We have a shot at a framework tender for mountain rescue and civil protection services, and I want us to answer it with a high-capacity electric octocopter. They need to get ropes, stretchers, pumps and food to places that no vehicle reaches. It has to carry 30 kg, either in a box or on a winch. We'll buy both to suit whatever mounts and supply you give them. Plan for 2,000 aircraft a year. The services test every figure in a bid on their own field, so don't promise anything we can't show.

With the full load it must hover for at least 12 minutes. If any one motor or any one battery fails, it must still land under control with the load on, and if everything fails it mustn't simply drop. Their landing spots allow 3.5 by 3.5 m with the rotors turning. Assume hard landings at 3 g, fully loaded. It flies in steady rain, and in winter it starts from a van that has stood at -10 °C.

In that van it gets a floor space of 1.4 by 1.2 m. Two people take it out by hand, in more than one lift if need be, and nobody may carry more than 25 kg. They have five minutes from opening the doors to take-off, with gloves on and no tools, and the same five minutes between flights. It must not be able to take off if something was left half set up. Their own workshops will change blades and motors with ordinary hand tools.

---

**Eight rotors inside 3.5 m**

The pieces come to 70.7 kg and the leads to about 2 kg, so I reckon with 73 kg for the aircraft and 30 kg for the load: 103 kg or 1,010 N in hover. Eight rotors in a ring would fit the 3.5 m square at about 1 m diameter each, with much the same disc area as four stacked pairs of 1.375 m. But that layout needs eight arms, and so eight hinges and latches to set in five minutes and to stow on a small floor. I choose four arms with a rotor above and below each. The pods stand at x = ±855 mm in front and ±800 mm behind, and the tips span 3.09 by 2.80 m. Front and rear discs clear each other by about 45 mm in plan.

Ideal hover power is 1,010 N × √(1,010 / (2 × 1.225 × 5.94 m²)) = 8.4 kW. With an assumed figure of merit of 0.7, each shaft gives 1.50 kW. My blade estimate is 1,440 N in all at 1,750 rpm, so hover is near 1,470 rpm and 9.8 N m. Full thrust asks 13.9 N m. The direct-drive outrunners have stators 37 mm long, as 33 mm would give only 9 N m. They are rated at 10 N m and 15 N m peak, so hover uses nearly the whole continuous rating. That spares a gearbox on every rotor, but motor temperature must be proved, above all in the lower rotors, which work in the upper ones' wash.

If one motor stops, its pod and the diagonal one can each give 180 N and the other two 360 N each: 1,080 N against 1,010 N. The diagonal pod uses the rotor that balances the yaw. The working motors then run at about 13 N m, which is for landing only. Each draws about 70 A, but its plugs are rated at 50 A, and 90 A for just 10 s, so they must be stronger.

Each bell runs on two 6003 bearings with centres 38 mm apart, round a fixed steel shaft. The blades are moulded in PPS-GF40, which takes up hardly any water. A blade of about 0.28 kg with its centre 0.34 m out pulls 0.28 × 0.34 × 183² = 3.2 kN. Over the 158 mm² left beside its pivot hole that is 20 MPa on average; the peak at the hole and its fatigue have yet to be worked out. Each blade turns on a 14 mm steel stud between PTFE-faced washers, so it can fold back. One plate ties both studs together.

**Arms that fold past each other**

Detachable arms would stow smaller, but each would need its heavy power contacts mated in the rain. I keep the leads whole and put a hinge 240 mm out from the root. With upright hinges, the folded front and rear tubes would lie on nearly the same line at nearly the same height. So I roll each hinge 28° about its arm. Through 140° of fold the front pods rise about 220 mm and the rear ones sink about 240 mm, and they pass.

At full thrust a pod lifts 280 N net of its own and its arm's weight. On the front hinge that is 280 × 0.591 = 165 N m. An over-centre lever pulls the joint shut with 3.5 kN. With the pivot's reaction, about 7.1 kN presses the two butt rings together, which keeps them shut to about 110 N m. Loaded hover asks no more than 105 N m. At full thrust the far edge of the ring unloads; the fatigue of pivot and latch is still to be worked out. Disc springs limit the loss of pull, but 0.05 mm of wear costs 7%, and the rings then open at 102 N m, short of hover. So the workshops must reset the latch before it wears that far, at intervals still to be found by test. Hardened steel plates take the rubbing of the lever's heels. A sprung catch locks the lever. A proximity sensor lets go when the lever is 1° open, so the flight controller can refuse to start.

The tubes are bought carbon, 60 × 56 mm. At the root, 280 × 0.817 = 229 N m over 5,110 mm³ gives 45 MPa. Aluminium of the same size would add about 1.3 kg. The loom has 85 mm of slack between rubber grips on either side of the hinge, and the fold takes 56 mm.

**An open frame for batteries and load**

Two crossbeams and two side beams leave an open bay. Two batteries drop in from above, and the load hangs below on four 8 mm ball-lock pins through the side beams' fins. The pins come in the aircraft's kit and are set by hand. Their holes lie 28 mm below the fairings' rims; at 7 mm a gloved hand couldn't work the handles. An outlet under the tail has power and data for the winch. Each lap between the beams sees up to 280 × 0.641 = 180 N m. Its two 5 mm dowels, 35.5 mm apart, must take 5.1 kN each, or 258 MPa in shear, with no help from the four M5 screws. The soft ISO 2338 dowels drawn may shear at about 240 MPa, so hardened ISO 8734 ones must replace them.

One large battery would be a single point of failure and nearly a 25 kg lift. Two of 14 cells hold 38 Ah each at 52 V. I reckon with 325 A in hover, so 76 Ah lasts 14.0 minutes. Links in both side beams join the two sockets. Socket, plug and switch are rated at 350 A, and 650 A for 10 s, against 325 A and the 616 A peak from one battery. But if its voltage sags to 48 V, hover takes 352 A. Plus and minus links lie side by side so that their fields cancel at the compass. A rib lets each battery seat only one way round, and two thumb tabs lock it.

Each battery has two 24 W heaters. Warming 9.8 kg of cells by 20 K takes about 196 kJ / 48 W = 68 minutes even without losses, far too long once a call has come. So each aircraft comes with a dock for the van, on which its two batteries and a second pair stand beside the folded aircraft. The second pair goes in between flights, as charging 76 Ah in five minutes would take 912 A. The dock feeds the heaters through the batteries' plugs and switches, from the station's mains or, on the road, from the van. It follows the cells' own voltage, about 59 V when full, as at a fixed 52 V the heaters would drain them. It charges only warm cells. At -10 °C I assume that each battery loses 0.3 m² × 5 W/m²K × 20 K = 30 W, so its 48 W can hold the cells at 10 °C.

**Landing, and the last resort**

Each side stands on one hoop of 26 × 2 mm aluminium tube. Its 57 mm bends stretch the outside by 13 / 57 = 23%, too much for hardened 6061. So it is bent annealed, then solution-treated, quenched and aged to T6. Left soft it would yield near 55 MPa. My estimate at 3 g is 188 MPa in the front toe's bend, against 240 MPa.

A parachute sits under the tail with its own cell and fall sensors. Its bridle goes round the side beams above the load.

**Making and servicing it**

The crossbeams are gravity die-cast in A356 with sand cores, because their arm sockets run into closed boxes that no slide could leave. Side beams are cut from an extrusion that includes the cable duct and the fin. Hinges, mounts, bells and controller covers come in 8,000 to 16,000 a year, which pays for die-casting in A380, with machining kept to the working faces and holes. The body's covers are moulded in ASA, battery cases in flame-retardant PC-ABS.

Assembly starts with the frame, sockets and bus plates. The arms follow with looms already made up, then electronics, hoops and covers. Blades go on after the motors have been tested, and the batteries last. To change a motor, the workshop takes off blades, studs and cooling cover, and reaches four M5 screws through the bell's windows. The phase leads unplug at the controller.

**Against the brief**

- 30 kg payload: to be tested. The thrust estimate is 1.43 times the loaded weight.
- 12 minutes of hover: to be tested. I calculate 14.0 minutes to empty, 11.2 with a fifth in reserve, so a hover of 12 minutes leaves only a seventh.
- One motor out: to be tested with stronger plugs, with 7% thrust in hand by estimate.
- One battery out: not shown. How long socket, plug and switch bear more than 350 A has to be worked out; the cells' output at 325 A is to be tested.
- Total failure: to be tested. The parachute is rated for 110 kg against the loaded 103 kg; a pack for 95 kg would be 8 kg short. Below its opening height the aircraft still drops; that height has to be worked out.
- 3.5 m square: met, at 3.09 by 2.80 m, if it lands square to the spot; across opposite pods it spans 3.56 m.
- Van floor: to be tested. I estimate 1.2 by 0.96 m folded, which leaves 1.2 by 0.44 m for the dock. Its four batteries, two by two, take 0.63 by 0.30 m.
- 25 kg per person: missed once the parts still to come are added. Without its two 11.7 kg batteries the aircraft is 49.6 kg, or 24.8 kg each if two people share it evenly. That leaves 0.4 kg in all for longer toes, dampers, sensors, fuses and stronger plugs, and hardly anything for an uneven lift. Where to save weight has to be worked out.
- Five minutes, gloved and without tools: missed in part. The load's pins are set by hand, where M6 bolts would need a key, and the time is to be tested. The second pair of batteries serves one more flight; a third has to wait until a pair is charged again, so we must ask how many flights follow each other. Folding isn't safe enough yet. The crew must fold one side at a time, rear arm first, or the aircraft comes close to tipping forward. The hoops' front toes must reach further forward, by a length to be worked out together with the 3 g stress. An unlatched rear arm swings down and has to be led by hand. Every arm's hinge needs a damper, its torque and place still to be worked out, as a front arm also drops once it has been lifted out of its fold and past the top of its swing.
- No take-off half set up: missed in part. Sensors watch the four arm latches, but nothing senses whether a lever's catch, a battery's tabs or the load's pins have locked. Each catch, tab and load pin needs a sensor that blocks the start; their places and leads are to be worked out.
- 3 g landing: to be tested; the hoop's stress must first be worked out for the longer toes and for one toe landing first.
- Rain: to be tested. Pods, bus housings and batteries are sealed. The nose has only lapped, drained covers over varnished boards, and the motors are open.
- Start at -10 °C: to be tested, with the batteries on the van's dock. If the dock has been off and the call finds them cold, it is missed, since 68 minutes of heating don't fit into five. The services must tell us whether every van can feed it.
- Hand-tool service: met, with hex keys and spanners of 8, 13 and 24 mm.
- 2,000 a year: the processes suit it.

The supply leads in the arms have no fuses of their own. The controllers limit the motors' current, but a short circuit in a lead is left to the batteries' main fuses. That can burn the lead and, through the linked buses, stop every motor, so each controller's supply needs a fuse at the bus plates that carries its 77 A peak. Room for the eight has to be worked out. The blades need a whirl test before anyone stands near them.

The model that follows still lacks the longer toes, the hinge dampers, the sensors on catches, tabs and load pins, the controllers' fuses and stronger plugs, the hardened dowels and the saving in weight. All of them hold up its release, and so does the van's dock, since the services will test the cold start on their own field.

design.py (build123d, millimetres) builds the pieces and their assembly, and ends with product, the parts list, where each made piece names the folder of its shop programs. Its other words: bodies: what moves as one, the first standing still; joins: how the copies of a body hold; joints: a tree, each at 0 in the pose drawn; flexible: thin and springy; stops: copies that meet at the end of a range; springs: their two ends; cables: drawn only; order: each copy with the way it comes from, and how far; show: about six seconds of the product at work; bends: pressed aside as the other moves; limbs: a latch, tab or flap that bends as part of its piece; yearly: how many are made in a year; spec: the ratings, loads, sizes and flows of such a product; drives: what moves each axis; tools: tool points with their payload; balances: it walks, flies, swims or balances. Part 1 of 5:

FILE: design.py
"""Coaxial cargo octocopter: four folding arms, eight direct-drive rotors, two drop-in batteries.

The nose points to -y, the aircraft's left to +x, and the hoops stand on z = 0.
"""

import math
from collections import defaultdict, namedtuple
from functools import cache

from build123d import *


# ---------------------------------------------------------------- Sizes
DRAFT, PILOT_DRAFT = 1, 0.5  # degrees, on castings and mouldings, and in the holes for tapping screws
STOCK = 0.6  # left on cast faces that are machined
WALL = 2.5  # of moulded covers
PITCH = {3: 0.5, 4: 0.7, 5: 0.8, 6: 1, 8: 1.25}
TAP_DRILL = {3: 2.5, 4: 3.3, 5: 4.2, 6: 5, 8: 6.8}

# Layout. root: where the left arm's axis leaves the body; heading: from +x, away from the middle; rise: the arm's dihedral;
# length: to the rotors; beam_y: from the roots to the crossbeam's middle.
End = namedtuple("End", "name turn root heading rise length beam_y")
FRONT = End("front", 0, (230, -164, 540), 41.2, 0, 831, 36)
REAR = End("rear", 180, (230, 262, 556), 38.3, 3.6, 728, 21)
ROTOR_ANGLES = {"front left": (64, 83), "front right": (100, 102), "rear left": (114, 111), "rear right": (82, 71)}  # upper, lower; from the arm

# Arm tubes, measured along the arm from its root
TUBE_D, TUBE_WALL, SOCKET_D = 60, 2, 60.3  # a glue line of 0.15 on the tubes' ground ends
TUBE_START, ROOT_BOLT_AT, HINGE_AT = -50, 4, 240
ARM_BOLT_D, ARM_BOLT_SEAT = 5.3, 35.5

# Arm hinge: x from the butt face outward, y toward the pivot
HINGE_ROLL, FOLD = 28, 140  # the roll lets one arm fold over the other
BARREL_R, STUB_L, STUB_SOCKET, KNUCKLE_L, KNUCKLE_SOCKET = 33.5, 135, 80, 78, 70
STUB_BOLT_X, KNUCKLE_BOLT_X = -100, 48
PIVOT_Y, PIVOT_D, KNUCKLE_R, KNUCKLE_Z = 47, 10, 10, 26.4
FORK_IN, FORK_OUT, FORK_BACK, FORK_Y = 28, 36, -12, 37.5
SPACER_D, SPACER_T, PIVOT_WASHER = 18, 1.4, (6.4, 12, 1.6)
LATCH_Y, LATCH_PIN_X, LEVER_X, LATCH_PIN_D = -48.5, 24, -58, 10
LATCH_EYE_D, LATCH_EYE_W, PIN_FLATS = 17, 23, 8
LONG_PIN, SHORT_PIN = (31, 10), (27, 12)  # length, and width of the flats
LATCH_SCREW = (5, 100)  # set to pull 3.5 kN, which keeps the butt ring shut to 114 N m; loaded hover asks 105
LATCH_NUT_L, LATCH_NUT_FLATS, LATCH_NUT_THREAD = 73.4, 8, 9  # locks the screw against the long pin; when the lever is open, the springs press the short pin onto its other end
DISC, DISCS, DISCS_L, DISC_SEAT = (5.3, 11, 1.2), 4, 5.5, 2  # DIN 6796 M5 in series, 6.2 long when free: 0.05 of wear costs 7% of the pull
LATCH_PIN_R = LATCH_PIN_D / 2 - 0.05
LEVER_L, LEVER_TAIL, LEVER_W, LEVER_IN, LEVER_OUT, LEVER_SKIRT, LEVER_OPEN = 134, 13, 56, 9, 12, -18.5, 60
LINK_LIFT, LINK_SWING = 10, 100.9  # lifted so far, the heels pass over the catch
HEEL, HEEL_R, PAST_CENTRE, HEEL_Y, LATCH_PLATE_T = 21, 8, 1.1, 6.2, 4  # dead centre lies 4.8 degrees from shut
STRIKE_W, STRIKE_FOOT, CATCH_TOP, LATCH_SLOT, LATCH_FLOOR = 24, -35.5, -51, 10, -39
SLIDER_X, SLIDER_L, SLIDER_W, SLIDER_TOP, LEVER_PANEL = 50, 26, 30, 17, 11.2  # the safety catch, in the lever's coordinates
SLIDER_TRAVEL, SLIDER_LEG, SLIDER_TOE, SLIDER_PIN = 6, (13, 3), 6.5, (67, 7.2)
SPRING_D, SPRING_WIRE, SPRING_L, SPRING_X, SPRING_LUG = 4, 0.4, 15, 54.5, 2.5
STOW_LUG, STOW_LUG_TOP, STOW_T, STOW_TAB, STOW_SCREWS = (36, 46, 6.4), 2.2, 0.5, 34, [(-50, 43), (-50, 33)]  # the catch of a folded arm
SENSOR_X, SENSOR_Y, SENSOR_Z, SENSOR_D, SENSOR_L = -8, -25, 8, 6, 15
SENSOR_GAP, SENSOR_POST = 0.7, (8, 6)  # glued in on a gauge; its range of 1.5 ends when the lever is 1 degree open

# Motor mount: x along the arm, y along the shafts, z to the side
MOUNT_X0, MOUNT_X1, MOUNT_H, MOUNT_W, MOUNT_NECK = -40, 50, 48, 52, -64
MOUNT_TUBE_END, MOUNT_BOLT_X, MOUNT_PILOT = 16, -52, 24
MOUNT_MID = (MOUNT_X0 + MOUNT_X1) / 2
PHASE_SLOT_Z, PHASE_SLOT_L, PHASE_SLOT_W, PHASE_PITCH = 43.5, 24, 8, 7
MOTOR_SCREWS = [(x, y) for x in (-19, 19) for y in (-19, 19)]  # a key reaches them through the bell's windows
ESC_SCREWS = [(x, y) for x in (-40.5, 40.5) for y in (-35, 35)]
POD_SCREWS = [(x, y) for x in (-26, 26) for y in (-36, 36)] + [(-44, 0), (44, 0)]
ESC_FLANGE, ESC_DEPTH, ESC_HEIGHT, ESC_FINS, ESC_SEAT = 4, 22, 25, 31, 18.5
ESC_BOARD, ESC_BOARD_SCREWS = (65, 71), [(x, y) for x in (-26.5, 26.5) for y in (4, 31.5)]
ESC_PAD, ESC_PAD_Y, PAD_T, PAD_GAP = (42, 26), 10, 1.5, 1.1  # the pad is squeezed by 27% between four screws
ESC_PHASES, ESC_SUPPLY, ESC_PLUGS = [(-14, 29), (0, 29), (14, 29)], [(-26.3, -7), (-26.3, -18)], [(-21, -29.5), (-8, -29.5), (2.5, -29.5)]
POWER_PLUG_W, POWER_PLUG_H, PHASE_PLUG_D = 9.6, 16, 7.4  # a phase's plug passes the mount's slot
ESC_FACE, ESC_MOUTH, GASKET_T, POD_SEAL, SQUEEZED = (90, 94, 5), (67.5, 88, 4), 1, (65, 74, 1.5), 0.8  # the seals are squeezed to this share
POD_COVER_W, POD_COVER_H, POD_COVER_CORNER, POD_COVER_L = 124, 94, 24, 26
LENS_D, LENS_EYE, BEZEL, LAMP_BOARD, LAMP_SCREWS, LAMP_Z = 34, (14, 1.4), (41, 1), (58, 26), [(-24.5, 0), (24.5, 0)], 14
BOARD_T = 1.6

# Motor: z from the mount's face
BASE_R, BASE_FLOOR, SLEEVE_R, SLEEVE_SHOULDER_R, BASE_HUB_Z = 54, 4, 35, 37.5, 17
STATOR_R, STATOR_Z, STATOR_L, STATOR_SLOTS, WINDING_H = 50, 17, 37, 36, 7
AIR_GAP, MAGNET_R, MAGNET_Z, MAGNET_L, POLES = 0.6, 55, 16, 39, 42
BELL_R, BELL_MOUTH, BELL_DECK, BELL_TOP, BELL_BAND = 59.5, 14, 64, 68, (59, 14)  # the band is turned with the lower bearing's seat
BEARING_ID, BEARING_OD, BEARING_W, BEARING_Z = 17, 35, 10, (20, 58)  # 6003
BEARING_SEAT = BEARING_OD - 0.02  # N7
SHAFT_SEAT_D, SHAFT_HEAD_T, SHAFT_TOP = 20, 3, 72
PILOT_DEPTH = SHAFT_HEAD_T + 0.15  # the shaft's head is trapped between base and mount
SHIM_D, SHIM_T = 22, 0.5  # picked to leave no end play: an upper rotor's thrust passes through it
CLIP_T, CLIP_GROOVE_D, CLIP_GROOVE_W = 1, 16.2, 1.1  # DIN 471 17 x 1
CLIP_Z = BELL_TOP + SHIM_T
COOLER_R, COOLER_TOP, VANES = 70, 76, 12

# Rotor head and blades
ROTOR_R, STUD_R = 687.5, 42
STUD_D, STUD_THREAD, STUD_FOOT, STUD_COLLAR, STUD_FLATS, STUD_TOP = 14, 8, 12, 5.5, 24, 36
ROOT_T, ROOT_R, ROOT_L, EYE_D, EYE_T, PLATE_T = 5.6, 20, 34, 20, 8, 5
WASHER, WASHER_T = (14.1, 26), 1.5
WAVE_WASHER, WAVE_GAP = (15.2, 22, 0.25), 0.9  # 1.58 high when free, it presses the blade's eye with 35 N
BLADE_Z = COOLER_TOP + STUD_COLLAR + WASHER_T + EYE_T / 2
PLATE_Z = BLADE_Z + EYE_T / 2 + WASHER_T + WAVE_GAP
STUD_JOURNAL_TOP = PLATE_Z - COOLER_TOP  # the nut draws the plate onto this shoulder
BLADE_FOLD, PARK_ASIDE = 90, {("rear", "upper"): -12, ("front", "lower"): 22}  # these two pairs pass each other as the arms fold
# From the pivot: station, leading edge, trailing edge, pitch angle, thickness. Wet or warm, the tip twists 1 degree at full thrust (1,750 rpm); flutter begins at about 2,600
BLADE_ROWS = [(20, 18.5, -19, 0, 5.2), (50, 19.5, -24, 5, 5.6), (90, 25, -40, 17, 5.6), (140, 30, -56, 21, 5.5), (190, 32, -60, 19, 5.3), (300, 30, -55, 15, 5),
              (450, 26, -46, 12, 4.7), (580, 22, -37, 10, 4.5), (615, 17, -35, 9, 4.2), (ROTOR_R - STUD_R, -4, -34, 9, 2.6)]
SHANK, AEROFOIL = (0.5, 1.3, 0.9, 1, 1, 0.9, 1.2, 0.2), (0.6, 1.45, 0.6, 1.2, 1.2, 0.2, 0, 0)  # shares of the thickness; the full nose keeps the section's weight forward
BLADE_STATIONS, BLADE_TIP_STATIONS, BLADE_CAMBER, BLADE_EDGE, GATE_FLAT = 22, 3, 0.02, 0.8, 1

# Crossbeams: the origin lies between the arm roots, -y points away from the batteries
CROSS_W, CROSS_H, CROSS_WALL, CROSS_END_Y, CROSS_WEB, CROSS_WEB_X, CROSS_BOSSES = 44, 27, 3.5, 63, 1.6, 118, (92, 122)
ROOT_R_OUT, ROOT_BACK, ROOT_MOUTH = 34, -54, 14
CORE_D, ROOT_WAY_D = 58, 51
TONGUE_T, TONGUE_L, TONGUE_H, TONGUE_PAD = 7, 56, 46, 7
CORNER_X, CORNER_DECK = 182.5, 6  # the box between a tongue and an arm's socket
SOCKET_L, SOCKET_SEAT, SOCKET_FLANGE, SOCKET_TOP, SOCKET_SCREW_X = 66, 8, 4, 29, 42
SOCKET_BASE, SOCKET_NECK, SOCKET_POST, SOCKET_WAY, SOCKET_GASKET_T = (73, 34), (62, 26), (28, 9), (64, 27.4), 3
SOCKET_BASE_Z, DRAIN_X, DRAIN_D = CROSS_WEB + 0.7 * SOCKET_GASKET_T, 49.5, 5  # the gasket is squeezed by 30%; rain from round the battery's hood leaves by the drains
BUS_L, BUS_W, BUS_T, BUS_Y, BUS_Z = 106, 12, 5, 8.5, -6.4
BUS_SCREWS, BUS_LUG_X, LUG_T, LUG_W, LUG_D, LUG_L = (9, 25), 46, 2, 11, 8.8, 30
LUG_Z = BUS_Z - BUS_T - LUG_T  # an arm's lug and a link's lie back to back here
HOUSING_L, HOUSING_W, HOUSING_WALL, HOUSING_TOP, HOUSING_RIM = 172, 34.7, 1.8, -2.3, -22.4  # insulates the whole bus from frame and weather
HOUSING_RIBS, HOUSING_SCREWS, SEAL_X, SEAL_T = (38, 51.5), [(-66, 0), (66, 0)], 79, 5
HARNESS_X, HARNESS_Z, HARNESS_D, DUCT_WAY = 142, 6, 22, (13, 24, 6)  # the way to a side beam's duct passes the links' lugs

# Side beams
BEAM_X0, BEAM_X1, BEAM_Z, BEAM_H, BEAM_FLANGE, BEAM_WEB = 164, 185, 544, 44, 8.5, 3
BEAM_Y0, BEAM_Y1 = FRONT.root[1] + CROSS_END_Y + 1, REAR.root[1] - CROSS_END_Y - 1
BEAM_ROWS = [BEAM_Z + way * (BEAM_H - BEAM_FLANGE) / 2 for way in (-1, 1)]
BEAM_MID_X, BEAM_SCREWS = (BEAM_X0 + BEAM_X1) / 2, (14, 46)
BEAM_DOWEL_Y, DOWEL_D, DOWEL_L = sum(BEAM_SCREWS) / 2, 5, 16  # two in each lap take the arm's 180 N m in shear
FIN_T, FIN_BOTTOM, FIN_WINDOW, FIN_CORNER = 6, 448, (-28, 126, 467), 12
LOAD_HOLES, LOAD_Z, LOAD_HOLE_D = (24, 74), 478, 8.2  # the winch or the cargo box hangs on four 8 mm ball-lock pins, whose handles pass under the fairings
BRIDLE_AT, BRIDLE_HOLE_D, BRIDLE_D = (sum(LOAD_HOLES) / 2, 510), 8, 4  # the parachute's bridle is choked round the side beams, over the load
FAIRING_SCREWS = (5, 105)

# Landing gear. The hoop's corners are y and z, from the front clamp round to the rear one
LEG_D, LEG_WALL, LEG_LEAN, FOOT_X = 26, 2, 12.3, 298.5
LEG_BEND_R = 57  # the tightest that the tube bears
HOOP = [(-59, 488), (-350, LEG_D / 2), (-150, LEG_D / 2), (-78, 90), (71, 90), (129, LEG_D / 2), (268, LEG_D / 2), (162, 488)]
CLAMP_L, CLAMP_WALL, CLAMP_GAP, CLAMP_FLANGE = 36, 4, 0.7, 5
CLAMP_SCREWS = [(x, y) for x in (-23, 23) for y in (-6, -25)]  # from the tube's end
CLAMP_NOTCH, COMPASS_AT, COMPASS_L = (3.4, -6.5), 415, 40  # down the front left leg, far from the heavy currents; sealant stops the notches for its lead
BAR_D, BAR_WALL, BAR_END, TEE_Z = 20, 1.5, 11, {"front": 234, "rear": 258}
TEE_L, TEE_WALL, TEE_GAP, TEE_ANGLE, TEE_BAR_X, TEE_LUG_X, TEE_LUG_T, TEE_SEAT = 44, 3.5, 0.6, 11.3, 36, -23, 4.5, 14.5

# Battery: z from its bottom, the hood toward -y
BATTERY_W, BATTERY_D, BATTERY_H = 316, 152, 279
CASE_W, CASE_D, CASE_FLOOR, CASE_CHAMFER, CASE_RIB, CASE_FLANGE = 280, 106, 3.5, 8, 2, (148, 8)
FLANGE_FOOT, FLANGE_POINT = 58, (14, 2.4)  # the flange's pointed foot stands in the guide and carries the cells
CASE_SCREW_X, CASE_SCREW_Z, CASE_SEAT, HANGER_W, HANGER_T = 124.5, (24, 208), 4.5, 14, 2.6
HEAD_W, HEAD_D, HEAD_RIM, HEAD_TOP, HOOD_W, TROUGH = 308, 112, 224, 268, 96, (208, 2, 48, 243)
TAB_W, TAB_T, TAB_ROOT, TAB_TOP, TAB_BEND, BARB_Z, BARB_L, NICHE_X, NICHE_W = 24, 2.7, 227, 274, 6, 254, 12, 143, 38
KEY_Y, END_RIBS, END_RIB_T, END_RIB_TOP, RIM_LUG, RIM_LUG_PITCH = -24.5, (34, 42), 3, 262, (8, 4.4), 78
HANDLE_L, HANDLE_Y, HANDLE_W, HANDLE_DIP, HANDLE_SCREW_X = 280, 38, 28, 1.2, (115, 130)
CELL, CELLS, CELL_Z, MAT_H, CRADLE_DEPTH, CRADLE_HOOK = (228, 204, 6.4), 14, 110.5, 196, 44, 18
CELL_TOP, CELL_TAB, CELL_TAB_X, CELL_TAB_T = CELL_Z + CELL[1] / 2, (64, 9.5), 60, {"plus": 0.5, "minus": 0.45}
CELL_ROWS = [((CELLS - 1) / 2 - k) * CELL[2] for k in range(CELLS)]  # from the minus end; every other cell is turned round
THERMISTOR, THERMISTOR_ROWS = (25, 4, 0.5), [CELL_ROWS[k] for k in (1, 6, 12)]  # on the cells' top edges, between the tabs
TAB_BOARD, TAB_BOARD_Z, TAB_SLOT, LEAD_WAY, LEAD_WAY_D = (228, 99), CELL_TOP + 4, (CELL_TAB[0] + 1, 0.8), (-14, -26), 9  # joins the cells in series
TAB_PORTS = {"even cells": (-106, 8), "odd cells": (106, 0), "supply": (-106, -16)}
BAR_T, BAR_W, TERMINAL_X, TERMINAL_Y, TERMINAL_D = 5, 12, 14, -2, 6  # the bars from the end cells to the switch; plus lies on +x
DECK_TOP, DECK_PLAY, DECK_STOPS, BREATHER_AT, BREATHER_D = HEAD_RIM + WALL, 0.15, (114, -70), (-36, -61), 5  # shuts head and case, and carries the electrics
CELL_PAD_T = CASE_D / 2 - WALL - CELLS / 2 * CELL[2]  # soft foam, which lets the cells swell by 8%
PLUG_Y, PLUG_Z, PLUG_FLANGE, PLUG_NOSE, PLUG_SCREW_X, BLADE_X = 83, 236, 3, (56, 12), 38.5, 17
STRAP_W, STRAP_T, STRAP_HOLE_D, STRAP_Z, STRAP_ENDS = 18, 3, 6.5, 235, [(44, -4), (19, -64)]  # from the switch to the plug
BMS_BOARD, BMS_Y, BMS_Z, BMS_SCREWS = (190, 44), -27, 245, [(-88, 0), (88, 0)]
SWITCH, SWITCH_AT, SWITCH_LEDGE, SWITCH_SINK, SWITCH_SEAT = (150, 34, 14), (0, 25), (112, 20), (130, 24, 7), 233.6
BUTTON_AT, BUTTON_D, BUTTON_DEPTH, BUTTON_TAB_L, BUTTON_TRAVEL = (112, -26), 12, 18, 5, 1.5  # switches the battery on and off
RIM_ABOVE_ROOT = 31
GUIDE_W, GUIDE_L, GUIDE_BACK, GUIDE_T, GUIDE_DEPTH, GUIDE_SCREW_X = 56, 175, 4.5, 3.5, 19, 17
GUIDE_BRIDGE, GUIDE_FLARE = 8, (5.2, 25)

# Covers. A facet is a point and its outward normal; the left half is given
COVER_EDGE, NOSE_SEAM, NOSE_BACK, NOSE_SIDE, NOSE_DECK, TRAY_BACK, TRAY_Z, CHIN_Z = 6, 548, -103, 187, 578, -107, 494, 468
NOSE_FACE, CHEEK, BROW = (0, -266, NOSE_SEAM), (56, -266, NOSE_SEAM), ((0, -225, 601), (0, -0.76, 0.65))
RIDGE = [((0, 0, 620), (0, 0, 1)), ((0, -142, 620), (0, -0.22, 0.97)), BROW, (NOSE_FACE, (0, -1, 0.05)),
         ((62, -142, 620), (0.75, -0.14, 0.65)), (CHEEK, (0.47, -0.88, 0.05)), ((62, -225, 601), (0.62, -0.56, 0.55))]
SHOULDERS = [((0, 0, NOSE_DECK), (0, 0, 1)), ((89, -216, NOSE_DECK), (0.3, -0.6, 0.74)), (CHEEK, (0.47, -0.88, 0.05)), ((0, -244, NOSE_SEAM), (0, -1, 0.05)),
             ((NOSE_SIDE, 0, NOSE_SEAM), (1, 0, 0.03))]
TRAY = [((0, 0, TRAY_Z), (0, 0, -1)), (NOSE_FACE, (0, -1, -0.03)), (CHEEK, (0.47, -0.88, -0.03)), ((NOSE_SIDE, 0, NOSE_SEAM), (1, 0, -0.03)), ((0, TRAY_BACK, NOSE_SEAM), (0, 1, -0.02))]
CHIN = [((0, 0, CHIN_Z), (0, 0, -1)), (NOSE_FACE, (0, -1, -0.03)), (CHEEK, (0.47, -0.88, -0.03)), ((43, 0, CHIN_Z), (0.5, 0, -0.87)), ((0, -228, CHIN_Z), (0, 0.98, -0.2))]
CHEEK_RECESS, BROW_RECESS, WING_RECESS, RECESS = (45, 104, 542), (50, 20, 48), [(198, -108), (198, -162), (225, -131)], 0.8
FAIRING_RIM, FAIRING_IN, FAIRING_OUT, FAIRING_END, REAR_DECK = 506, 166, 204, -8, 597
FLANK = [((FAIRING_OUT, 0, FAIRING_RIM), (1, 0, 0.026)), ((0, -80, 579), (0, -0.06, 1)), ((203, -80, 567), (0.7, -0.055, 0.71))]
HOUSING_SIDES, WING_W, VENTS = (43, -46), 78, (-67, -53, -39)
EMBLEM_AT, EMBLEM_Z, EMBLEM_D = -47, 546, 39
TAIL_RIM, TAIL_FRONT = 520, 216
TAIL = [((0, 0, 594), (0, 0, 1)), ((0, 272, 594), (0, 0.42, 0.91)), ((0, 324, TAIL_RIM), (0, 1, 0.03)), ((165, 274, TAIL_RIM), (0.5, 0.87, 0.03))]
TAIL_WINDOW_W, TAIL_WINDOW_TOP = 34, 551  # for the rear stereo camera
ANTENNA_AT, ANTENNA_D, ANTENNA_H, ANTENNA_SCREWS = (153, -136), 48, 38, (-12, 12)
CHIN_SCREWS, NOSE_SCREW = [(124, -164), (124, -192)], (165, -182)
CHIN_DRAINS, COMPASS_WAY = [(30, -244, CHIN_Z), (100, -125, TRAY_Z)], (174, 508)
LIP_H, LIP_INSET, LIP_END, SKIRT, SKIRT_LAP = 2, 1.35, -175, (58, 141), 5  # the nose laps the chin, and nose and tail lap their crossbeams

# What the covers hide, in the crossbeams' coordinates
CARRIER_T, CARRIER_BEND_R, CARRIER_FLANGE_W, CARRIER_FLANGE_H, CARRIER_NECK = 2, 2, 72, 34, 4
CARRIERS = {"front": [(131, 24), (131, -38), (102, -58)], "rear": [(131, 40), (131, -12), (100, -30)]}
RADAR, RADAR_SCREW_X, RADAR_Z = (72, 36, 16), 22, 20
HUB_BOARD, HUB_Y, DAMPER_D, DAMPER_H, MODULE_X, MODULE_SCREW_X = (230, 60), -25, 8, 15, 35, 27.5
HUB_SCREWS = [(x, y) for x in (-110, 110) for y in (-18, 25)]
MODULE, MODULE_BOARD, MODULE_BOARD_SCREWS, MODULE_SEAT = (66, 56, 19), (42, 44), [(-16.5, -17.5), (16.5, 17.5)], 12.6
FLIGHT_PLUG_X, MODULE_PLUG_Y, PIN_PITCH, FLIGHT_PINS, RADIO_PINS = 4, 17, 2.54, 12, 4  # two rows of so many pins
COAX_SOCKETS, COAX_Y, COAX_H, MODULE_NOTCH = (-9, -3, 3, 9), 18, 2.5, (24, 11.5)
LINK_ANTENNA, LINK_ANTENNA_AT = (50, 14, 1), (40, -20)  # inside the chin's cheeks
STEREO, STEREO_BASE, STEREO_SCREW_X, STEREO_NOSE_Y, STEREO_TAIL_Y = (250, 18, 16), 222, 30, -212.5, -21
PARACHUTE, PARACHUTE_Y, PARACHUTE_LUG, PARACHUTE_SCREWS = (170, 124, 228), -18, 10, [(x, y) for x in (-70, 70) for y in (-6.5, 30)]
OUTLET_AT, OUTLET_SCREW_Y = (-121, REAR.beam_y), 11  # power and data for the winch
TAIL_WAYS, TAIL_WAY_D = [(-OUTLET_AT[0], OUTLET_AT[1]), OUTLET_AT], 10  # for the leads of parachute and outlet
CAMERA_Y, CAMERA_DROP, CAMERA_SCREW_X, CAMERA_TILT = -244, 19, 15, 90

# Leads, and the plugs that they end in on the boards
POWER_D, LINK_D, PHASE_D, SIGNAL_D, OUTLET_D, COAX_D, PLUG_H = 5.5, 7.5, 5.5, 2.8, 4, 1.4, 6
LOOM_D, LOOM_LANE, SENSOR_LANE = 15, 17, 6  # an arm's five leads lie in a braided sleeve, off the axis and clear of the cross bolts
LINK_LANES, DUCT_LANES = (-7.1, 0.5), [(0, 5.8), (2.9, 5.8), (-2.9, 5.8), (1.45, 8.6), (-1.45, 8.6)]  # in a side beam's duct
CABLE_GRIPS = (ROOT_BOLT_AT + 8, HINGE_AT + KNUCKLE_BOLT_X + 8)  # along the arm, on both sides of the hinge
COIL_FROM, COIL_TO, COIL_TURNS = 24, 130, 1.5  # the loom's slack in the root tube
CABLE_GRIP_D, CABLE_GRIP_T, SLIT = 57.4, 4.5, 0.8  # the tube squeezes it by 2%
GRIP_WINDOW, GRIP_NECK = (15, 25), 10  # the window passes the supply plug and the lugs
PORT_GRID = [(x, y) for x in (78, 96) for y in (-13, -2, 9, 20)]
PORTS = {1: ["front arm", "rear arm", "front latch", "rear latch", "antenna", "rear radar", "front socket", "compass"],
         -1: ["front arm", "rear arm", "front latch", "rear latch", "antenna", "rear stereo", "rear socket", "parachute"]}
EDGE_PORTS = {"front radar": 77, "camera": 94, "front stereo": -80}
LAMP_PLUG = (12, -6)
BMS_PORTS = {"cells": (46, -8), "supply": (-74, 13), "front heater": (-56, -14), "rear heater": (-42, -14), "plug": (-22, -16), "thermistors": (-6, -16), "switch": (12, -16),
             "button": (74, -14)}

# ---------------------------------------------------------------- Sketches and features
UP, DOWN = (Align.CENTER, Align.CENTER, Align.MIN), (Align.CENTER, Align.CENTER, Align.MAX)
CUT, KEEP = Mode.SUBTRACT, Mode.INTERSECT
# A machined hole. kind: "drill", "ream", "tap" (blind, depth of the thread) or "tap through" (depth of the wall)
Bore = namedtuple("Bore", "at along d depth kind", defaults=["drill"])


def outline(points, radius=0):
    with BuildSketch() as shape:
        with BuildLine():
            Polyline(*points, close=True)
        make_face()
        if radius:
            fillet(shape.vertices(), radius)
    return shape.sketch


def oblong(x0, y0, x1, y1, radius=0):
    return outline([(x0, y0), (x1, y0), (x1, y1), (x0, y1)], radius)


def plate(width, height, radius=0):
    return oblong(-width / 2, -height / 2, width / 2, height / 2, radius)


def discs(d, *centres):
    with BuildSketch() as shape:
        with Locations(*centres or [(0, 0)]):
            Circle(d / 2)
    return shape.sketch


def both_sides(points):
    """A left half's points, and their mirror images."""
    return [*points, *((-x, *rest) for x, *rest in reversed(points))]


def prism(sketch, z0, z1, draft=0, on=Plane.XY, mode=Mode.ADD):
    """Extrudes a sketch from z0 to z1 above a plane, up or down, narrowing by the draft angle."""
    solids = []
    for face in sketch.faces():
        solid = Solid.extrude(face, (0, 0, z1 - z0))
        if draft:
            sides = [side for side in solid.faces() if abs(side.normal_at().Z) < 0.5]
            solid = solid.draft(sides, Plane((0, 0, 0), z_dir=(0, 0, z1 - z0)), draft)
        solids.append(on.location * Pos(0, 0, z0) * solid)
    add(solids, mode=mode)


def turned(profile, on=Plane.XY, mode=Mode.ADD):
    """Revolves a profile of radii and heights about a plane's normal."""
    add(on.location * Solid.revolve(Plane.XZ * outline(profile).face(), 360, Axis.Z), mode=mode)


def cone(r0, z0, r1, z1, on=Plane.XY, mode=Mode.ADD):
    turned([(0, z0), (r0, z0), (r1, z1), (0, z1)], on, mode)


def thread_depth(hole):
    return hole.depth + (2 * PITCH[hole.d] if hole.kind == "tap through" else 0)


def drill_depth(hole):
    return thread_depth(hole) + {"tap": 3, "tap through": 1.6}[hole.kind] * PITCH[hole.d] if "tap" in hole.kind else hole.depth + 0.5


def drill(holes):
    """Cuts holes as drill, reamer and tap leave them, with the threads at their major diameter."""
    cutters = []
    for hole in holes:
        r, end = hole.d / 2, drill_depth(hole)
        core = TAP_DRILL[hole.d] / 2 if "tap" in hole.kind else r
        side = [(r, thread_depth(hole)), (core, thread_depth(hole)), (core, end)] if "tap" in hole.kind else [(r, end)]
        section = Plane.XZ * outline([(0, -1), (r, -1), *side, (0, end + 0.6 * core)]).face()
        cutters.append(Plane(hole.at, z_dir=hole.along).location * Solid.revolve(section, 360, Axis.Z))
    add(cutters, mode=CUT)


def faceted(facets, box, inset=0, mirrored=True):
    """A convex body with round edges, cut from a box by its facets; inset gives the room inside a wall."""
    with BuildPart() as body:
        prism(oblong(*box[0][:2], *box[1][:2]), box[0][2], box[1][2])
        for point, normal in facets:
            for side in (1, -1) if mirrored and normal[0] else (1,):
                out = Vector(side * normal[0], *normal[1:]).normalized()
                split(bisect_by=Plane(Vector(side * point[0], *point[1:]) - out * COVER_EDGE, z_dir=out), keep=Keep.BOTTOM)
        offset(amount=COVER_EDGE - inset, kind=Kind.ARC)
    return body.part


def spot(at, *point):
    """Where a point of a placed frame lies."""
    return tuple(round(v, 4) for v in (at * Pos(*point)).position)


def heading(at, *way):
    """Which way a direction of a placed frame points."""
    return tuple(round(v, 6) for v in (at * Pos(*way)).position - at.position)


def frame(origin, z, x=None):
    return Plane(origin, x_dir=x, z_dir=z).location


def end_frame(end):
    return Pos(0, *end.root[1:]) * Rot(0, 0, end.turn)


def root_frame(end, side):
    """An arm's root in its crossbeam's coordinates: x along the arm, z up."""
    return Pos(side * end.root[0], 0, 0) * Rot(0, 0, side * (90 - end.heading) - 90) * Rot(0, -end.rise, 0)


def moved(hole, at):
    return hole._replace(at=spot(at, *hole.at), along=heading(at, *hole.along))


def along_x(at=Location()):
    """The plane whose normal is a frame's x axis."""
    return Plane(at * Plane.YZ.location)


# ---------------------------------------------------------------- Standard parts
def hex_socket(flats, top, depth):
    add(Solid.extrude(Face(Wire.make_polygon([Vector(flats / 3**0.5, 0, top).rotate(Axis.Z, 60 * k) for k in range(6)])), (0, 0, -depth)), mode=CUT)


@cache
def make_cap_screw(d, length):
    """ISO 4762."""
    head, flats = {3: (2.75, 2.5), 4: (3.5, 3), 5: (4.25, 4)}[d]
    with BuildPart() as screw:
        turned([(0, -length), (0.38 * d, -length), (d / 2, 0.12 * d - length), (d / 2, 0), (head, 0), (head, 0.9 * d), (head - 0.08 * d, d), (0, d)])
        hex_socket(flats, d, 0.55 * d)
    return screw.part


@cache
def make_button_screw(d, length):
    """ISO 7380."""
    head, high, flats = {3: (2.85, 1.65, 2), 4: (3.8, 2.2, 2.5), 5: (4.75, 2.75, 3), 6: (5.25, 3.3, 4)}[d]
    with BuildPart() as screw:
        turned([(0, -length), (0.38 * d, -length), (d / 2, 0.12 * d - length), (d / 2, 0), (head, 0), (head, 0.15 * high), (0.9 * head, 0.4 * high), (0.45 * head, high), (0, high)])
        hex_socket(flats, high, 0.6 * high)
    return screw.part


@cache
def make_tapping_screw(d, length):
    head, high = 0.945 * d, 0.83 * d
    with BuildPart() as screw:
        turned([(0, -length), (0.1 * d, -length), (d / 2, 0.8 * d - length), (d / 2, 0), (head, 0), (head, 0.5 * high), (0.66 * head, high), (0, high)])
        for size in ((d, 0.2 * d), (0.2 * d, d)):
            prism(plate(*size), high, high / 2, mode=CUT)
    return screw.part


@cache
def make_lock_nut(d):
    """ISO 10511."""
    flats, body, high = {4: (7, 3.2, 5), 5: (8, 4.7, 6.2)}[d]
    with BuildPart() as nut:
        with BuildSketch():
            RegularPolygon(flats / 2, 6, major_radius=False)
        extrude(amount=body)
        cone(0.47 * flats, body, 0.4 * flats, high)
        prism(discs(d), 0, high, mode=CUT)
    return nut.part


@cache
def make_ring(bore, outside, thickness):
    """A washer, a bearing's ring or a standoff."""
    with BuildPart() as ring:
        Cylinder(outside / 2, thickness, align=UP)
        Cylinder(bore / 2, thickness, align=UP, mode=CUT)
    return ring.part


@cache
def make_circlip():
    inner = CLIP_GROOVE_D / 2
    with BuildPart() as clip:
        with BuildSketch():
            with Locations((0, 0.5)):
                Circle(inner + 1.8)
            with Locations((0, -inner)):
                Rectangle(10, 7)
            Circle(inner, mode=CUT)
            Rectangle(3.3, 2 * inner, align=(Align.CENTER, Align.MAX), mode=CUT)
            with Locations((-3.3, -inner - 1.6), (3.3, -inner - 1.6)):
                Circle(0.85, mode=CUT)
        extrude(amount=CLIP_T)
    return clip.part


@cache
def make_wave_washer():
    """Three waves, at their working height."""
    bore, outside, thickness = WAVE_WASHER
    rise, angles = (WAVE_GAP - thickness) / 2, [math.radians(a) for a in range(0, 360, 10)]
    rims = [Edge.make_spline([(d / 2 * math.cos(a), d / 2 * math.sin(a), rise + rise * math.cos(3 * a)) for a in angles], periodic=True) for d in (bore, outside)]
    with BuildPart() as washer:
        extrude(Face.make_surface_from_curves(*rims), amount=thickness, dir=(0, 0, 1))
    return washer.part


FLANGE_NUT_H = 9.4


@cache
def make_flange_nut():
    """DIN 6926 M8."""
    with BuildPart() as nut:
        with BuildSketch():
            RegularPolygon(6.5, 6, major_radius=False)
        extrude(amount=7)
        turned([(0, 0), (8.9, 0), (8.9, 1.2), (6, 2.4), (6, 7), (5.2, FLANGE_NUT_H), (0, FLANGE_NUT_H)])
        prism(discs(STUD_THREAD), 0, FLANGE_NUT_H, mode=CUT)
    return nut.part


@cache
def make_dowel(d, length):
    """ISO 2338."""
    r, lead = d / 2, d / 10
    with BuildPart() as dowel:
        turned([(0, 0), (r - lead, 0), (r, lead), (r, length - lead), (r - lead, length), (0, length)])
    return dowel.part


@cache
def make_grommet(hole, wall, length):
    """Its flange lies on z = 0."""
    with BuildPart() as grommet:
        prism(discs(hole + 0.08), 0, -length)
        prism(discs(hole + 2), 0, 1)
        prism(discs(hole - 2 * wall), 1, -length, mode=CUT)
    return grommet.part


@cache
def make_duct_grommet():
    """Its flange lies on z = 0."""
    width, height, radius = DUCT_WAY
    with BuildPart() as grommet:
        prism(plate(width + 0.08, height + 0.08, radius), 0, -10)
        prism(plate(width + 1.6, height + 1.6, radius + 0.8), 0, 1)
        prism(plate(width - 1.4, height - 1.4, radius - 0.7), 1, -10, mode=CUT)
    return grommet.part


@cache
def make_cable_lug():
    """Its flat back lies on z = 0."""
    r = LUG_D / 2
    with BuildPart() as lug:
        prism(oblong(-6, -LUG_W / 2, 14, LUG_W / 2, 3), 0, LUG_T)
        turned([(0, 9), (2.6, 9), (r - 0.05, 16), (r - 0.05, LUG_L), (r - 1.3, LUG_L), (r - 1.3, 18), (0, 18)], along_x(Pos(0, 0, r)))
        prism(oblong(8, -3, 17, 3), 1, r)
        prism(discs(5.3), 0, LUG_T, mode=CUT)
    return lug.part


# ---------------------------------------------------------------- Motor
STUDS = [(-STUD_R, 0), (STUD_R, 0)]
BELL_HOLES = [Bore((x, y, COOLER_TOP), (0, 0, -1), STUD_THREAD, STUD_FOOT + 1, "tap through") for x, y in STUDS]


@cache
def motor_base_blank():
    top = STATOR_Z + STATOR_L
    with BuildPart() as base:
        turned([(9.2, -STOCK), (BASE_R, -STOCK), (BASE_R - 0.3, 10), (BASE_R - 2.6, 10), (BASE_R - 3, BASE_FLOOR), (SLEEVE_SHOULDER_R + 0.4, BASE_FLOOR),
                (SLEEVE_SHOULDER_R, STATOR_Z + STOCK), (SLEEVE_R + 1.1, STATOR_Z + STOCK), (SLEEVE_R + 0.4, top), (32.4, top), (31.4, BASE_FLOOR),
                (15.4, BASE_FLOOR), (15, BASE_HUB_Z), (9.6, BASE_HUB_Z)])
        with PolarLocations(0, 8):  # air ways; the phase leads leave by one
            prism(Pos(0, PHASE_SLOT_Z) * plate(PHASE_SLOT_L + 1.2, PHASE_SLOT_W + 1.2, 3), BASE_FLOOR, -STOCK, 3, mode=CUT)
        prism(discs(5.9, *MOTOR_SCREWS), BASE_FLOOR, -STOCK, 3, mode=CUT)
    return base.part


@cache
def make_motor_base():
    top = STATOR_Z + STATOR_L
    with BuildPart() as base:
        add(motor_base_blank())
        Cylinder(BASE_R + 1, 1, align=DOWN, mode=CUT)
        turned([(SLEEVE_R - 0.02, STATOR_Z), (40, STATOR_Z), (40, top + 1), (SLEEVE_R - 1.52, top + 1), (SLEEVE_R - 0.02, top - 0.5)], mode=CUT)  # the stator's seat
        turned([(0, -1), (SHAFT_SEAT_D / 2 + 1.6, -1), (SHAFT_SEAT_D / 2, 0.6), (SHAFT_SEAT_D / 2, BASE_HUB_Z), (0, BASE_HUB_Z)], mode=CUT)
    return base.part


# From the tip to the head; the press seat is 0.04 tight, the bearings slide
SHAFT_PROFILE = [(BEARING_ID / 2 - 0.5, SHAFT_TOP), (BEARING_ID / 2 - 0.005, SHAFT_TOP - 0.5), (BEARING_ID / 2 - 0.005, BEARING_Z[0]), (SHAFT_SEAT_D / 2 - 0.4, BEARING_Z[0]),
                 (SHAFT_SEAT_D / 2 + 0.02, BEARING_Z[0] - 1), (SHAFT_SEAT_D / 2 + 0.02, 0), (MOUNT_PILOT / 2 - 0.03, 0), (MOUNT_PILOT / 2 - 0.03, -SHAFT_HEAD_T)]
GROOVE_Z = CLIP_Z + CLIP_T - CLIP_GROOVE_W


@cache
def make_motor_shaft():
    with BuildPart() as shaft:
        turned([(0, SHAFT_TOP), *SHAFT_PROFILE, (0, -SHAFT_HEAD_T)])
        turned([(CLIP_GROOVE_D / 2, GROOVE_Z), (10, GROOVE_Z), (10, GROOVE_Z + CLIP_GROOVE_W), (CLIP_GROOVE_D / 2, GROOVE_Z + CLIP_GROOVE_W)], mode=CUT)
    return shaft.part


def stator_slots(inset):
    with BuildSketch() as slots:
        with PolarLocations(STATOR_R - 6, STATOR_SLOTS):
            Rectangle(10 - 2 * inset, 4 - 2 * inset)
    return slots.sketch


@cache
def make_stator():
    with BuildPart() as stack:
        add(make_ring(2 * SLEEVE_R, 2 * STATOR_R, STATOR_L))
        prism(stator_slots(0), 0, STATOR_L, mode=CUT)
    return stack.part


@cache
def make_windings():
    with BuildPart() as coils:
        prism(stator_slots(0.2), 0, STATOR_L)
        for z, way in ((0, -1), (STATOR_L, 1)):
            turned([(38.5, z), (49.2, z), (49.2, z + way * (WINDING_H - 3)), (46.5, z + way * WINDING_H), (41, z + way * WINDING_H), (38.5, z + way * (WINDING_H - 3))])
    return coils.part


@cache
def make_magnet_ring():
    with BuildPart() as ring:
        with BuildSketch():
            Circle(MAGNET_R - 0.02)
            Circle(STATOR_R + AIR_GAP, mode=CUT)
            with PolarLocations(STATOR_R + AIR_GAP, POLES):
                Rectangle(4.4, 1, mode=CUT)
        extrude(amount=MAGNET_L)
    return ring.part


@cache
def motor_bell_skin():
    with BuildPart() as bell:
        turned([(0, BELL_MOUTH), (BELL_R, BELL_MOUTH), (BELL_R - 0.9, BELL_TOP - 1.5), (BELL_R - 2.4, BELL_TOP), (BEARING_OD / 2 - 0.4, BELL_TOP),
                (BEARING_OD / 2 - 0.8, BEARING_Z[1] + STOCK), (0, BEARING_Z[1] + STOCK)])
        prism(discs(17, *STUDS), BELL_TOP, COOLER_TOP, 2)
        prism(discs(6.2, *STUDS), COOLER_TOP, COOLER_TOP - STUD_FOOT - 1, 2, mode=CUT)
    return bell.part


@cache
def motor_bell_blank():
    seat = BEARING_Z[0] + BEARING_W - STOCK
    with BuildPart() as bell:
        add(motor_bell_skin())
        turned([(0, BELL_MOUTH), (MAGNET_R - 0.4, BELL_MOUTH), (MAGNET_R - 1.3, BELL_DECK - 1.5), (MAGNET_R - 2.8, BELL_DECK), (23, BELL_DECK), (21.5, BELL_DECK - 1.5), (20.7, BEARING_Z[0]),
                (BEARING_OD / 2 - 0.4, BEARING_Z[0]), (BEARING_OD / 2 - 0.8, seat), (15.6, seat), (15, BELL_TOP), (0, BELL_TOP)], mode=CUT)
        with PolarLocations(0, 6):  # windows between the spokes, which carry the studs
            prism(outline([(-6.5, 23.5), (6.5, 23.5), (16, 46), (-16, 46)], 4), BELL_DECK, BELL_TOP, 3, mode=CUT)
    return bell.part


@cache
def make_motor_bell():
    r, low, high = BEARING_SEAT / 2, BEARING_Z[0], BEARING_Z[1]
    with BuildPart() as bell:
        add(motor_bell_blank())
        turned([(45, BELL_MOUTH - 1), (MAGNET_R + 1.8, BELL_MOUTH - 1), (MAGNET_R, BELL_MOUTH + 0.8), (MAGNET_R, MAGNET_Z + MAGNET_L), (45, MAGNET_Z + MAGNET_L)], mode=CUT)
        turned([(0, low - 1), (r + 1.6, low - 1), (r, low + 0.6), (r, low + BEARING_W), (0, low + BEARING_W)], mode=CUT)
        turned([(0, BELL_TOP + 1), (r + 1.6, BELL_TOP + 1), (r, BELL_TOP - 0.6), (r, high), (0, high)], mode=CUT)
        band, width = BELL_BAND
        turned([(band, BELL_MOUTH - 1), (BELL_R + 1, BELL_MOUTH - 1), (BELL_R + 1, BELL_MOUTH + width + 1.5), (band, BELL_MOUTH + width)], mode=CUT)
        drill(BELL_HOLES)
    return bell.part


@cache
def make_cooling_cover():
    under = COOLER_TOP - WALL
    with BuildPart() as cover:
        turned([(0, under), (COOLER_R - 2.2, under), (COOLER_R - 2, under - 2), (COOLER_R - 0.05, under - 2), (COOLER_R, under), (COOLER_R - 0.8, COOLER_TOP), (0, COOLER_TOP)])
        turned([(20, under), (22, under), (21.8, BELL_TOP), (20.2, BELL_TOP)])  # shuts the bearing bore
        with PolarLocations(0, VANES, start_angle=180 / VANES):
            prism(oblong(27, -0.9, COOLER_R - 5, 0.9), under, BELL_TOP, 1.5)
        prism(discs(21, *STUDS), under, BELL_TOP, 1.5)
        prism(discs(17.5, *STUDS), BELL_TOP, COOLER_TOP, 1.5, mode=CUT)
    return cover.part

# ---------------------------------------------------------------- Rotor head and blades
PLATE_HOLES = [Bore((x, y, PLATE_T), (0, 0, -1), STUD_THREAD + 0.5, PLATE_T + 1) for x, y in STUDS]  # clamped to both studs, the plate ties one blade's 3 kN to the other's
STUD_JOURNAL_R = STUD_D / 2 - 0.02


@cache
def make_blade_stud():
    m, journal, pitch = STUD_THREAD / 2, STUD_JOURNAL_R, PITCH[STUD_THREAD]
    neck, run_out = m - 0.325 * pitch, STUD_JOURNAL_TOP + pitch
    with BuildPart() as stud:
        turned([(0, -STUD_FOOT), (m - 0.9, -STUD_FOOT), (m, 0.9 - STUD_FOOT), (m, -pitch), (neck, -pitch), (neck, 0), (journal, 0), (journal, STUD_JOURNAL_TOP - 0.3),
                (journal - 0.3, STUD_JOURNAL_TOP), (neck, STUD_JOURNAL_TOP), (neck, run_out), (m, run_out), (m, STUD_TOP - 0.9), (m - 0.9, STUD_TOP), (0, STUD_TOP)])
        with BuildSketch():
            RegularPolygon(STUD_FLATS / 2, 6, major_radius=False)
        extrude(amount=STUD_COLLAR)
    return stud.part


@cache
def clamp_plate_blank():
    stop = STUD_R - ROOT_R + 0.15
    with BuildPart() as clamp:
        with BuildSketch(mode=Mode.PRIVATE) as plan:
            SlotCenterToCenter(2 * STUD_R, 2 * ROOT_R)
            Polygon(*both_sides([(stop + 12, -10), (stop + 2, -26)]), *reversed(both_sides([(stop + 12, 10), (stop + 2, 26)])), align=None)
        prism(plan.sketch, 0, PLATE_T, 3)
        prism(discs(34), PLATE_T, PLATE_T + 2, 30)
        prism(discs(22), PLATE_T + 2, PLATE_T - 1, 10, mode=CUT)
        for y in (-23, 23):  # legs that stop the folded blades
            prism(oblong(-stop, y - 2.2, stop, y + 2.2), 0, -12, 1.5)
        prism(discs(STUD_THREAD, *STUDS), PLATE_T, 0, 3, mode=CUT)
    return clamp.part


@cache
def make_clamp_plate():
    with BuildPart() as clamp:
        add(clamp_plate_blank())
        drill(PLATE_HOLES)
    return clamp.part


def blade_row(x):
    """Leading edge, trailing edge, pitch and thickness at a station, on curves through the rows that never overshoot."""
    rates = [[(v - u) / (b[0] - a[0]) for u, v in zip(a, b)] for a, b in zip(BLADE_ROWS, BLADE_ROWS[1:])]
    slopes = [rates[0], *([2 * p * q / (p + q) if p * q > 0 else 0 for p, q in zip(a, b)] for a, b in zip(rates, rates[1:])), rates[-1]]
    k = max(i for i, row in enumerate(BLADE_ROWS[:-1]) if row[0] <= x)
    h = BLADE_ROWS[k + 1][0] - BLADE_ROWS[k][0]
    t = (x - BLADE_ROWS[k][0]) / h
    return [(1 + 2 * t) * (1 - t) ** 2 * a + t * (1 - t) ** 2 * h * p + t * t * (3 - 2 * t) * b + t * t * (t - 1) * h * q
            for a, b, p, q in zip(BLADE_ROWS[k], BLADE_ROWS[k + 1], slopes[k], slopes[k + 1])][1:]


def blade_poles(x, side):
    """The poles of a section's back (side 1), face (-1) or camber line (0), evenly spaced along the chord."""
    lead, trail, pitch, thick = blade_row(x)
    wing = min(max((x - ROOT_L) / 120, 0), 1)
    wing = wing * wing * (3 - 2 * wing)  # the flat root grows into the aerofoil
    last, pitch, poles = len(AEROFOIL) - 1, math.radians(pitch), []
    for k, (flat, foil) in enumerate(zip(SHANK, AEROFOIL)):
        y, camber = lead + (trail - lead) * k / last, wing * 4 * BLADE_CAMBER * (lead - trail) * k * (last - k) / (last * (last - 1))
        height = BLADE_EDGE + (thick / math.cos(pitch) - BLADE_EDGE) * (flat + wing * (foil - flat))
        poles.append(Vector(x, y, y * math.tan(pitch) + camber + side * height / 2))
    return poles


def blade_curve(x, side):
    return Edge.make_bezier(*blade_poles(x, side))


def blade_point(x, s, side=0):
    """At the share s of the chord."""
    return Vector(blade_curve(x, side).geom_adaptor().Value(s))


def blade_nose(x):
    return blade_point(x, 0) + Vector(0, blade_row(x)[3] * 0.15, 0)


def blade_stations():
    """Close together at the root and in the raked tip."""
    first, rake, last = BLADE_ROWS[0][0], BLADE_ROWS[-3][0], BLADE_ROWS[-1][0]
    return [*(first + (rake - first) * (k / (BLADE_STATIONS - 1)) ** 1.4 for k in range(BLADE_STATIONS)),
            *(last - (last - rake) * (k / BLADE_TIP_STATIONS) ** 1.4 for k in reversed(range(BLADE_TIP_STATIONS)))]


@cache
def make_blade(hand):
    """hand 1 turns anticlockwise seen from above, -1 clockwise."""
    sections = [Face(Wire([blade_curve(x, 1), Edge.make_line(blade_point(x, 1, 1), blade_point(x, 1, -1)), blade_curve(x, -1),
                           Edge.make_three_point_arc(blade_point(x, 0, -1), blade_nose(x), blade_point(x, 0, 1))])) for x in blade_stations()]
    with BuildPart() as blade:
        loft(sections, ruled=True)
        with BuildSketch(mode=Mode.PRIVATE) as root:
            Circle(ROOT_R)
            Rectangle(ROOT_L, 2 * ROOT_R, align=(Align.MIN, Align.CENTER))
        for way in (1, -1):
            prism(root.sketch, 0, way * ROOT_T / 2, 3)
        split(bisect_by=Plane.YZ.offset(GATE_FLAT - ROOT_R))
        Cylinder(EYE_D / 2, EYE_T)
        Cylinder(STUD_JOURNAL_R + 0.15, EYE_T, mode=CUT)
        if hand < 0:
            mirror(about=Plane.XZ, mode=Mode.REPLACE)
    return blade.part


# ---------------------------------------------------------------- Pod
MOUNT_FACE_HOLES = [Bore((x, MOUNT_H, z), (0, -1, 0), 5, 10, "tap") for x, z in MOTOR_SCREWS]
MOUNT_HOLES = [*(Bore((MOUNT_MID + x, y, way * MOUNT_W), (0, 0, -way), 4, 10, "tap") for x, y in ESC_SCREWS for way in (1, -1)),
               *(Bore((MOUNT_X1, y, z), (-1, 0, 0), 3, 7, "tap through") for z, y in POD_SCREWS),
               *(Bore((MOUNT_BOLT_X, 0, way * ARM_BOLT_SEAT), (0, 0, -way), ARM_BOLT_D, 8) for way in (1, -1))]
ESC_HOLES = [Bore((x, y, ESC_SEAT), (0, 0, 1), 3, 5.5, "tap") for x, y in ESC_BOARD_SCREWS]


def cored_socket(mouth, floor, on, mode=CUT):
    """The tapered room that a slide leaves for a tube's socket."""
    way = math.copysign(1, floor - mouth)
    cone(SOCKET_D / 2 - 0.3, mouth - way, SOCKET_D / 2 - 1.4, floor - way * STOCK, on, mode)


def bore_socket(mouth, floor, on):
    way, r = math.copysign(1, floor - mouth), SOCKET_D / 2
    turned([(0, mouth - way), (r + 1.6, mouth - way), (r, mouth + way * 0.6), (r, floor), (0, floor)], on, CUT)


def bolt_pads(x, on=Plane.XY):
    for way in (1, -1):
        prism(discs(14, (x, 0)), way * 25, way * ARM_BOLT_SEAT, 5, on)


@cache
def mount_cable_way():
    """The room behind the tube's end, which the slide at the pod cover's face forms."""
    with BuildPart() as way:
        turned([(0, MOUNT_TUBE_END - STOCK), (26, MOUNT_TUBE_END - STOCK), (26.2, 22), (28, 24), (28.6, MOUNT_X1), (0, MOUNT_X1)], Plane.YZ)
    return way.part


@cache
def motor_mount_blank():
    high = MOUNT_H + STOCK + MOUNT_W * math.tan(math.radians(DRAFT))
    with BuildPart() as mount:
        prism(oblong(MOUNT_X0, -high, MOUNT_X1 + 6, high, 3), 0, MOUNT_W, DRAFT)
        split(bisect_by=Plane.YZ.offset(MOUNT_X1), keep=Keep.BOTTOM)
        prism(oblong(MOUNT_X0 + 4, 4 - MOUNT_H, MOUNT_X1 - 4, MOUNT_H - 4, 2.5), MOUNT_W, 0, DRAFT, mode=CUT)
        prism(discs(8.8, *((MOUNT_MID + x, y) for x, y in ESC_SCREWS)), 0, MOUNT_W, 0.7)
        prism(oblong(MOUNT_X1 - 7.6, -4, MOUNT_X1 - 2, 4), 28, MOUNT_W - 2, DRAFT)  # for the pod cover's side screw
        for x, _ in MOTOR_SCREWS[::2]:  # ribs that take the motor's screws
            for way in (1, -1):
                prism(oblong(x - 4.3, way * 22, x + 4.3, way * (MOUNT_H - 1)), 0, 25, DRAFT)
        mirror(about=Plane.XY)
        cone(BARREL_R, MOUNT_NECK, BARREL_R, MOUNT_X1 - 1, Plane.YZ)
        bolt_pads(MOUNT_BOLT_X)
        cored_socket(MOUNT_NECK, MOUNT_TUBE_END, Plane.YZ)
        add(mount_cable_way(), mode=CUT)
        for way in (1, -1):  # the leads turn out of the tube to each controller
            prism(oblong(24, -19, 42, 19, 5), way * 40, way * 15, 2, mode=CUT)
    return mount.part


@cache
def make_motor_mount():
    with BuildPart() as mount:
        add(motor_mount_blank())
        bore_socket(MOUNT_NECK, MOUNT_TUBE_END, Plane.YZ)
        for turn in (Rot(0, 0, 0), Rot(180, 0, 0)):
            face = Plane(turn * frame((0, MOUNT_H, 0), (0, 1, 0), (1, 0, 0)))
            prism(plate(140, 140), 0, 5, on=face, mode=CUT)
            prism(discs(MOUNT_PILOT), 1, -PILOT_DEPTH, on=face, mode=CUT)
            prism(oblong(-PHASE_SLOT_L / 2, PHASE_SLOT_Z - PHASE_SLOT_W / 2, PHASE_SLOT_L / 2, PHASE_SLOT_Z + PHASE_SLOT_W / 2, 3), 1, -6, on=face, mode=CUT)
            drill([moved(hole, turn) for hole in MOUNT_FACE_HOLES])
        drill(MOUNT_HOLES)
    return mount.part


@cache
def controller_cover_skin():
    with BuildPart() as cover:
        prism(plate(*ESC_FACE), 0, ESC_FLANGE, 3)
        loft([Pos(0, 0, ESC_FLANGE) * plate(72, 91, 6), Pos(0, 0, ESC_HEIGHT) * plate(70.5, 74, 6)])
        with GridLocations(7.5, 0, 9, 1):
            prism(plate(3, 70, 1.2), ESC_HEIGHT, ESC_FINS, 2.5)
    return cover.part


@cache
def controller_cover_blank():
    with BuildPart() as cover:
        add(controller_cover_skin())
        loft([plate(*ESC_MOUTH), Pos(0, 0, ESC_DEPTH) * plate(65.5, 70, 4)], mode=CUT)
        prism(Pos(0, ESC_PAD_Y) * plate(ESC_PAD[0] + 1, ESC_PAD[1] + 1, 2), ESC_DEPTH, ESC_SEAT + PAD_GAP - STOCK, 5)  # takes the transistors' heat
        prism(discs(7.6, *ESC_BOARD_SCREWS), ESC_DEPTH, ESC_SEAT - STOCK / 2, 3)
        prism(discs(7.6, *ESC_BOARD_SCREWS), ESC_HEIGHT, ESC_HEIGHT + 3.5, 3)
        prism(discs(4.8, *ESC_SCREWS), 0, ESC_FLANGE, 3, mode=CUT)
    return cover.part


@cache
def make_controller_cover():
    with BuildPart() as cover:
        add(controller_cover_blank())
        prism(discs(8, *ESC_BOARD_SCREWS), ESC_SEAT, ESC_SEAT - 1, mode=CUT)  # seats and pedestal are milled together
        prism(Pos(0, ESC_PAD_Y) * plate(ESC_PAD[0] + 2, ESC_PAD[1] + 2), ESC_SEAT + PAD_GAP, ESC_SEAT, mode=CUT)
        drill(ESC_HOLES)
    return cover.part


@cache
def make_controller_gasket():
    with BuildPart() as gasket:
        prism(plate(*ESC_FACE), 0, GASKET_T)
        prism(plate(*ESC_MOUTH), 0, GASKET_T, mode=CUT)
        prism(discs(4.2, *ESC_SCREWS), 0, GASKET_T, mode=CUT)
    return gasket.part


PHASE_WAYS = [(k * PHASE_PITCH, 0) for k in (-1, 0, 1)]


@cache
def make_phase_grommet():
    """Seals the three phase leads in the mount's slot; its flange lies on z = 0. They are laid in through its slits once the motor is on."""
    with BuildPart() as grommet:
        prism(plate(PHASE_SLOT_L + 0.5, PHASE_SLOT_W + 0.5, 3.25), 0, -8, PILOT_DRAFT)
        prism(plate(PHASE_SLOT_L + 2, PHASE_SLOT_W + 2, 4), 0, 1.5, PILOT_DRAFT)
        prism(discs(PHASE_D, *PHASE_WAYS), -8, 1.5, PILOT_DRAFT, mode=CUT)
        for x, _ in PHASE_WAYS:
            prism(oblong(x - SLIT / 2, 0, x + SLIT / 2, PHASE_SLOT_W), -8, 1.5, PILOT_DRAFT, mode=CUT)
    return grommet.part


@cache
def make_supply_plug():
    """Plug and board socket, mated; two bevelled corners key them."""
    x, y = (math.dist(*ESC_SUPPLY) + POWER_PLUG_W) / 2, POWER_PLUG_W / 2
    with BuildPart() as plug:
        prism(outline([(-x, -y), (x - 2, -y), (x, 2 - y), (x, y - 2), (x - 2, y), (-x, y)]), 0, POWER_PLUG_H)
    return plug.part


@cache
def make_phase_plug():
    """The board's socket, with a plug of its own for each phase."""
    pitch = math.dist(*ESC_PHASES[:2])
    with BuildPart() as plug:
        prism(plate(2 * pitch + POWER_PLUG_W, POWER_PLUG_W, 1), 0, POWER_PLUG_H / 2)
        with GridLocations(pitch, 0, 3, 1):
            Cylinder(PHASE_PLUG_D / 2, POWER_PLUG_H, align=UP)
    return plug.part


@cache
def make_sheet_piece(width, height, thickness, radius=2):
    """A pad, a foil or a cell."""
    with BuildPart() as sheet:
        prism(plate(width, height, radius), 0, thickness)
    return sheet.part


def make_board(size, screws, pins=()):
    with BuildPart() as board:
        prism(plate(*size, 2), 0, BOARD_T)
        prism(discs(3.2, *screws), 0, BOARD_T, mode=CUT)
        if pins:
            prism(discs(4.4, *pins), 0, BOARD_T, mode=CUT)
    return board.part


@cache
def make_controller_board():
    return make_board(ESC_BOARD, ESC_BOARD_SCREWS, ESC_SUPPLY + ESC_PHASES)
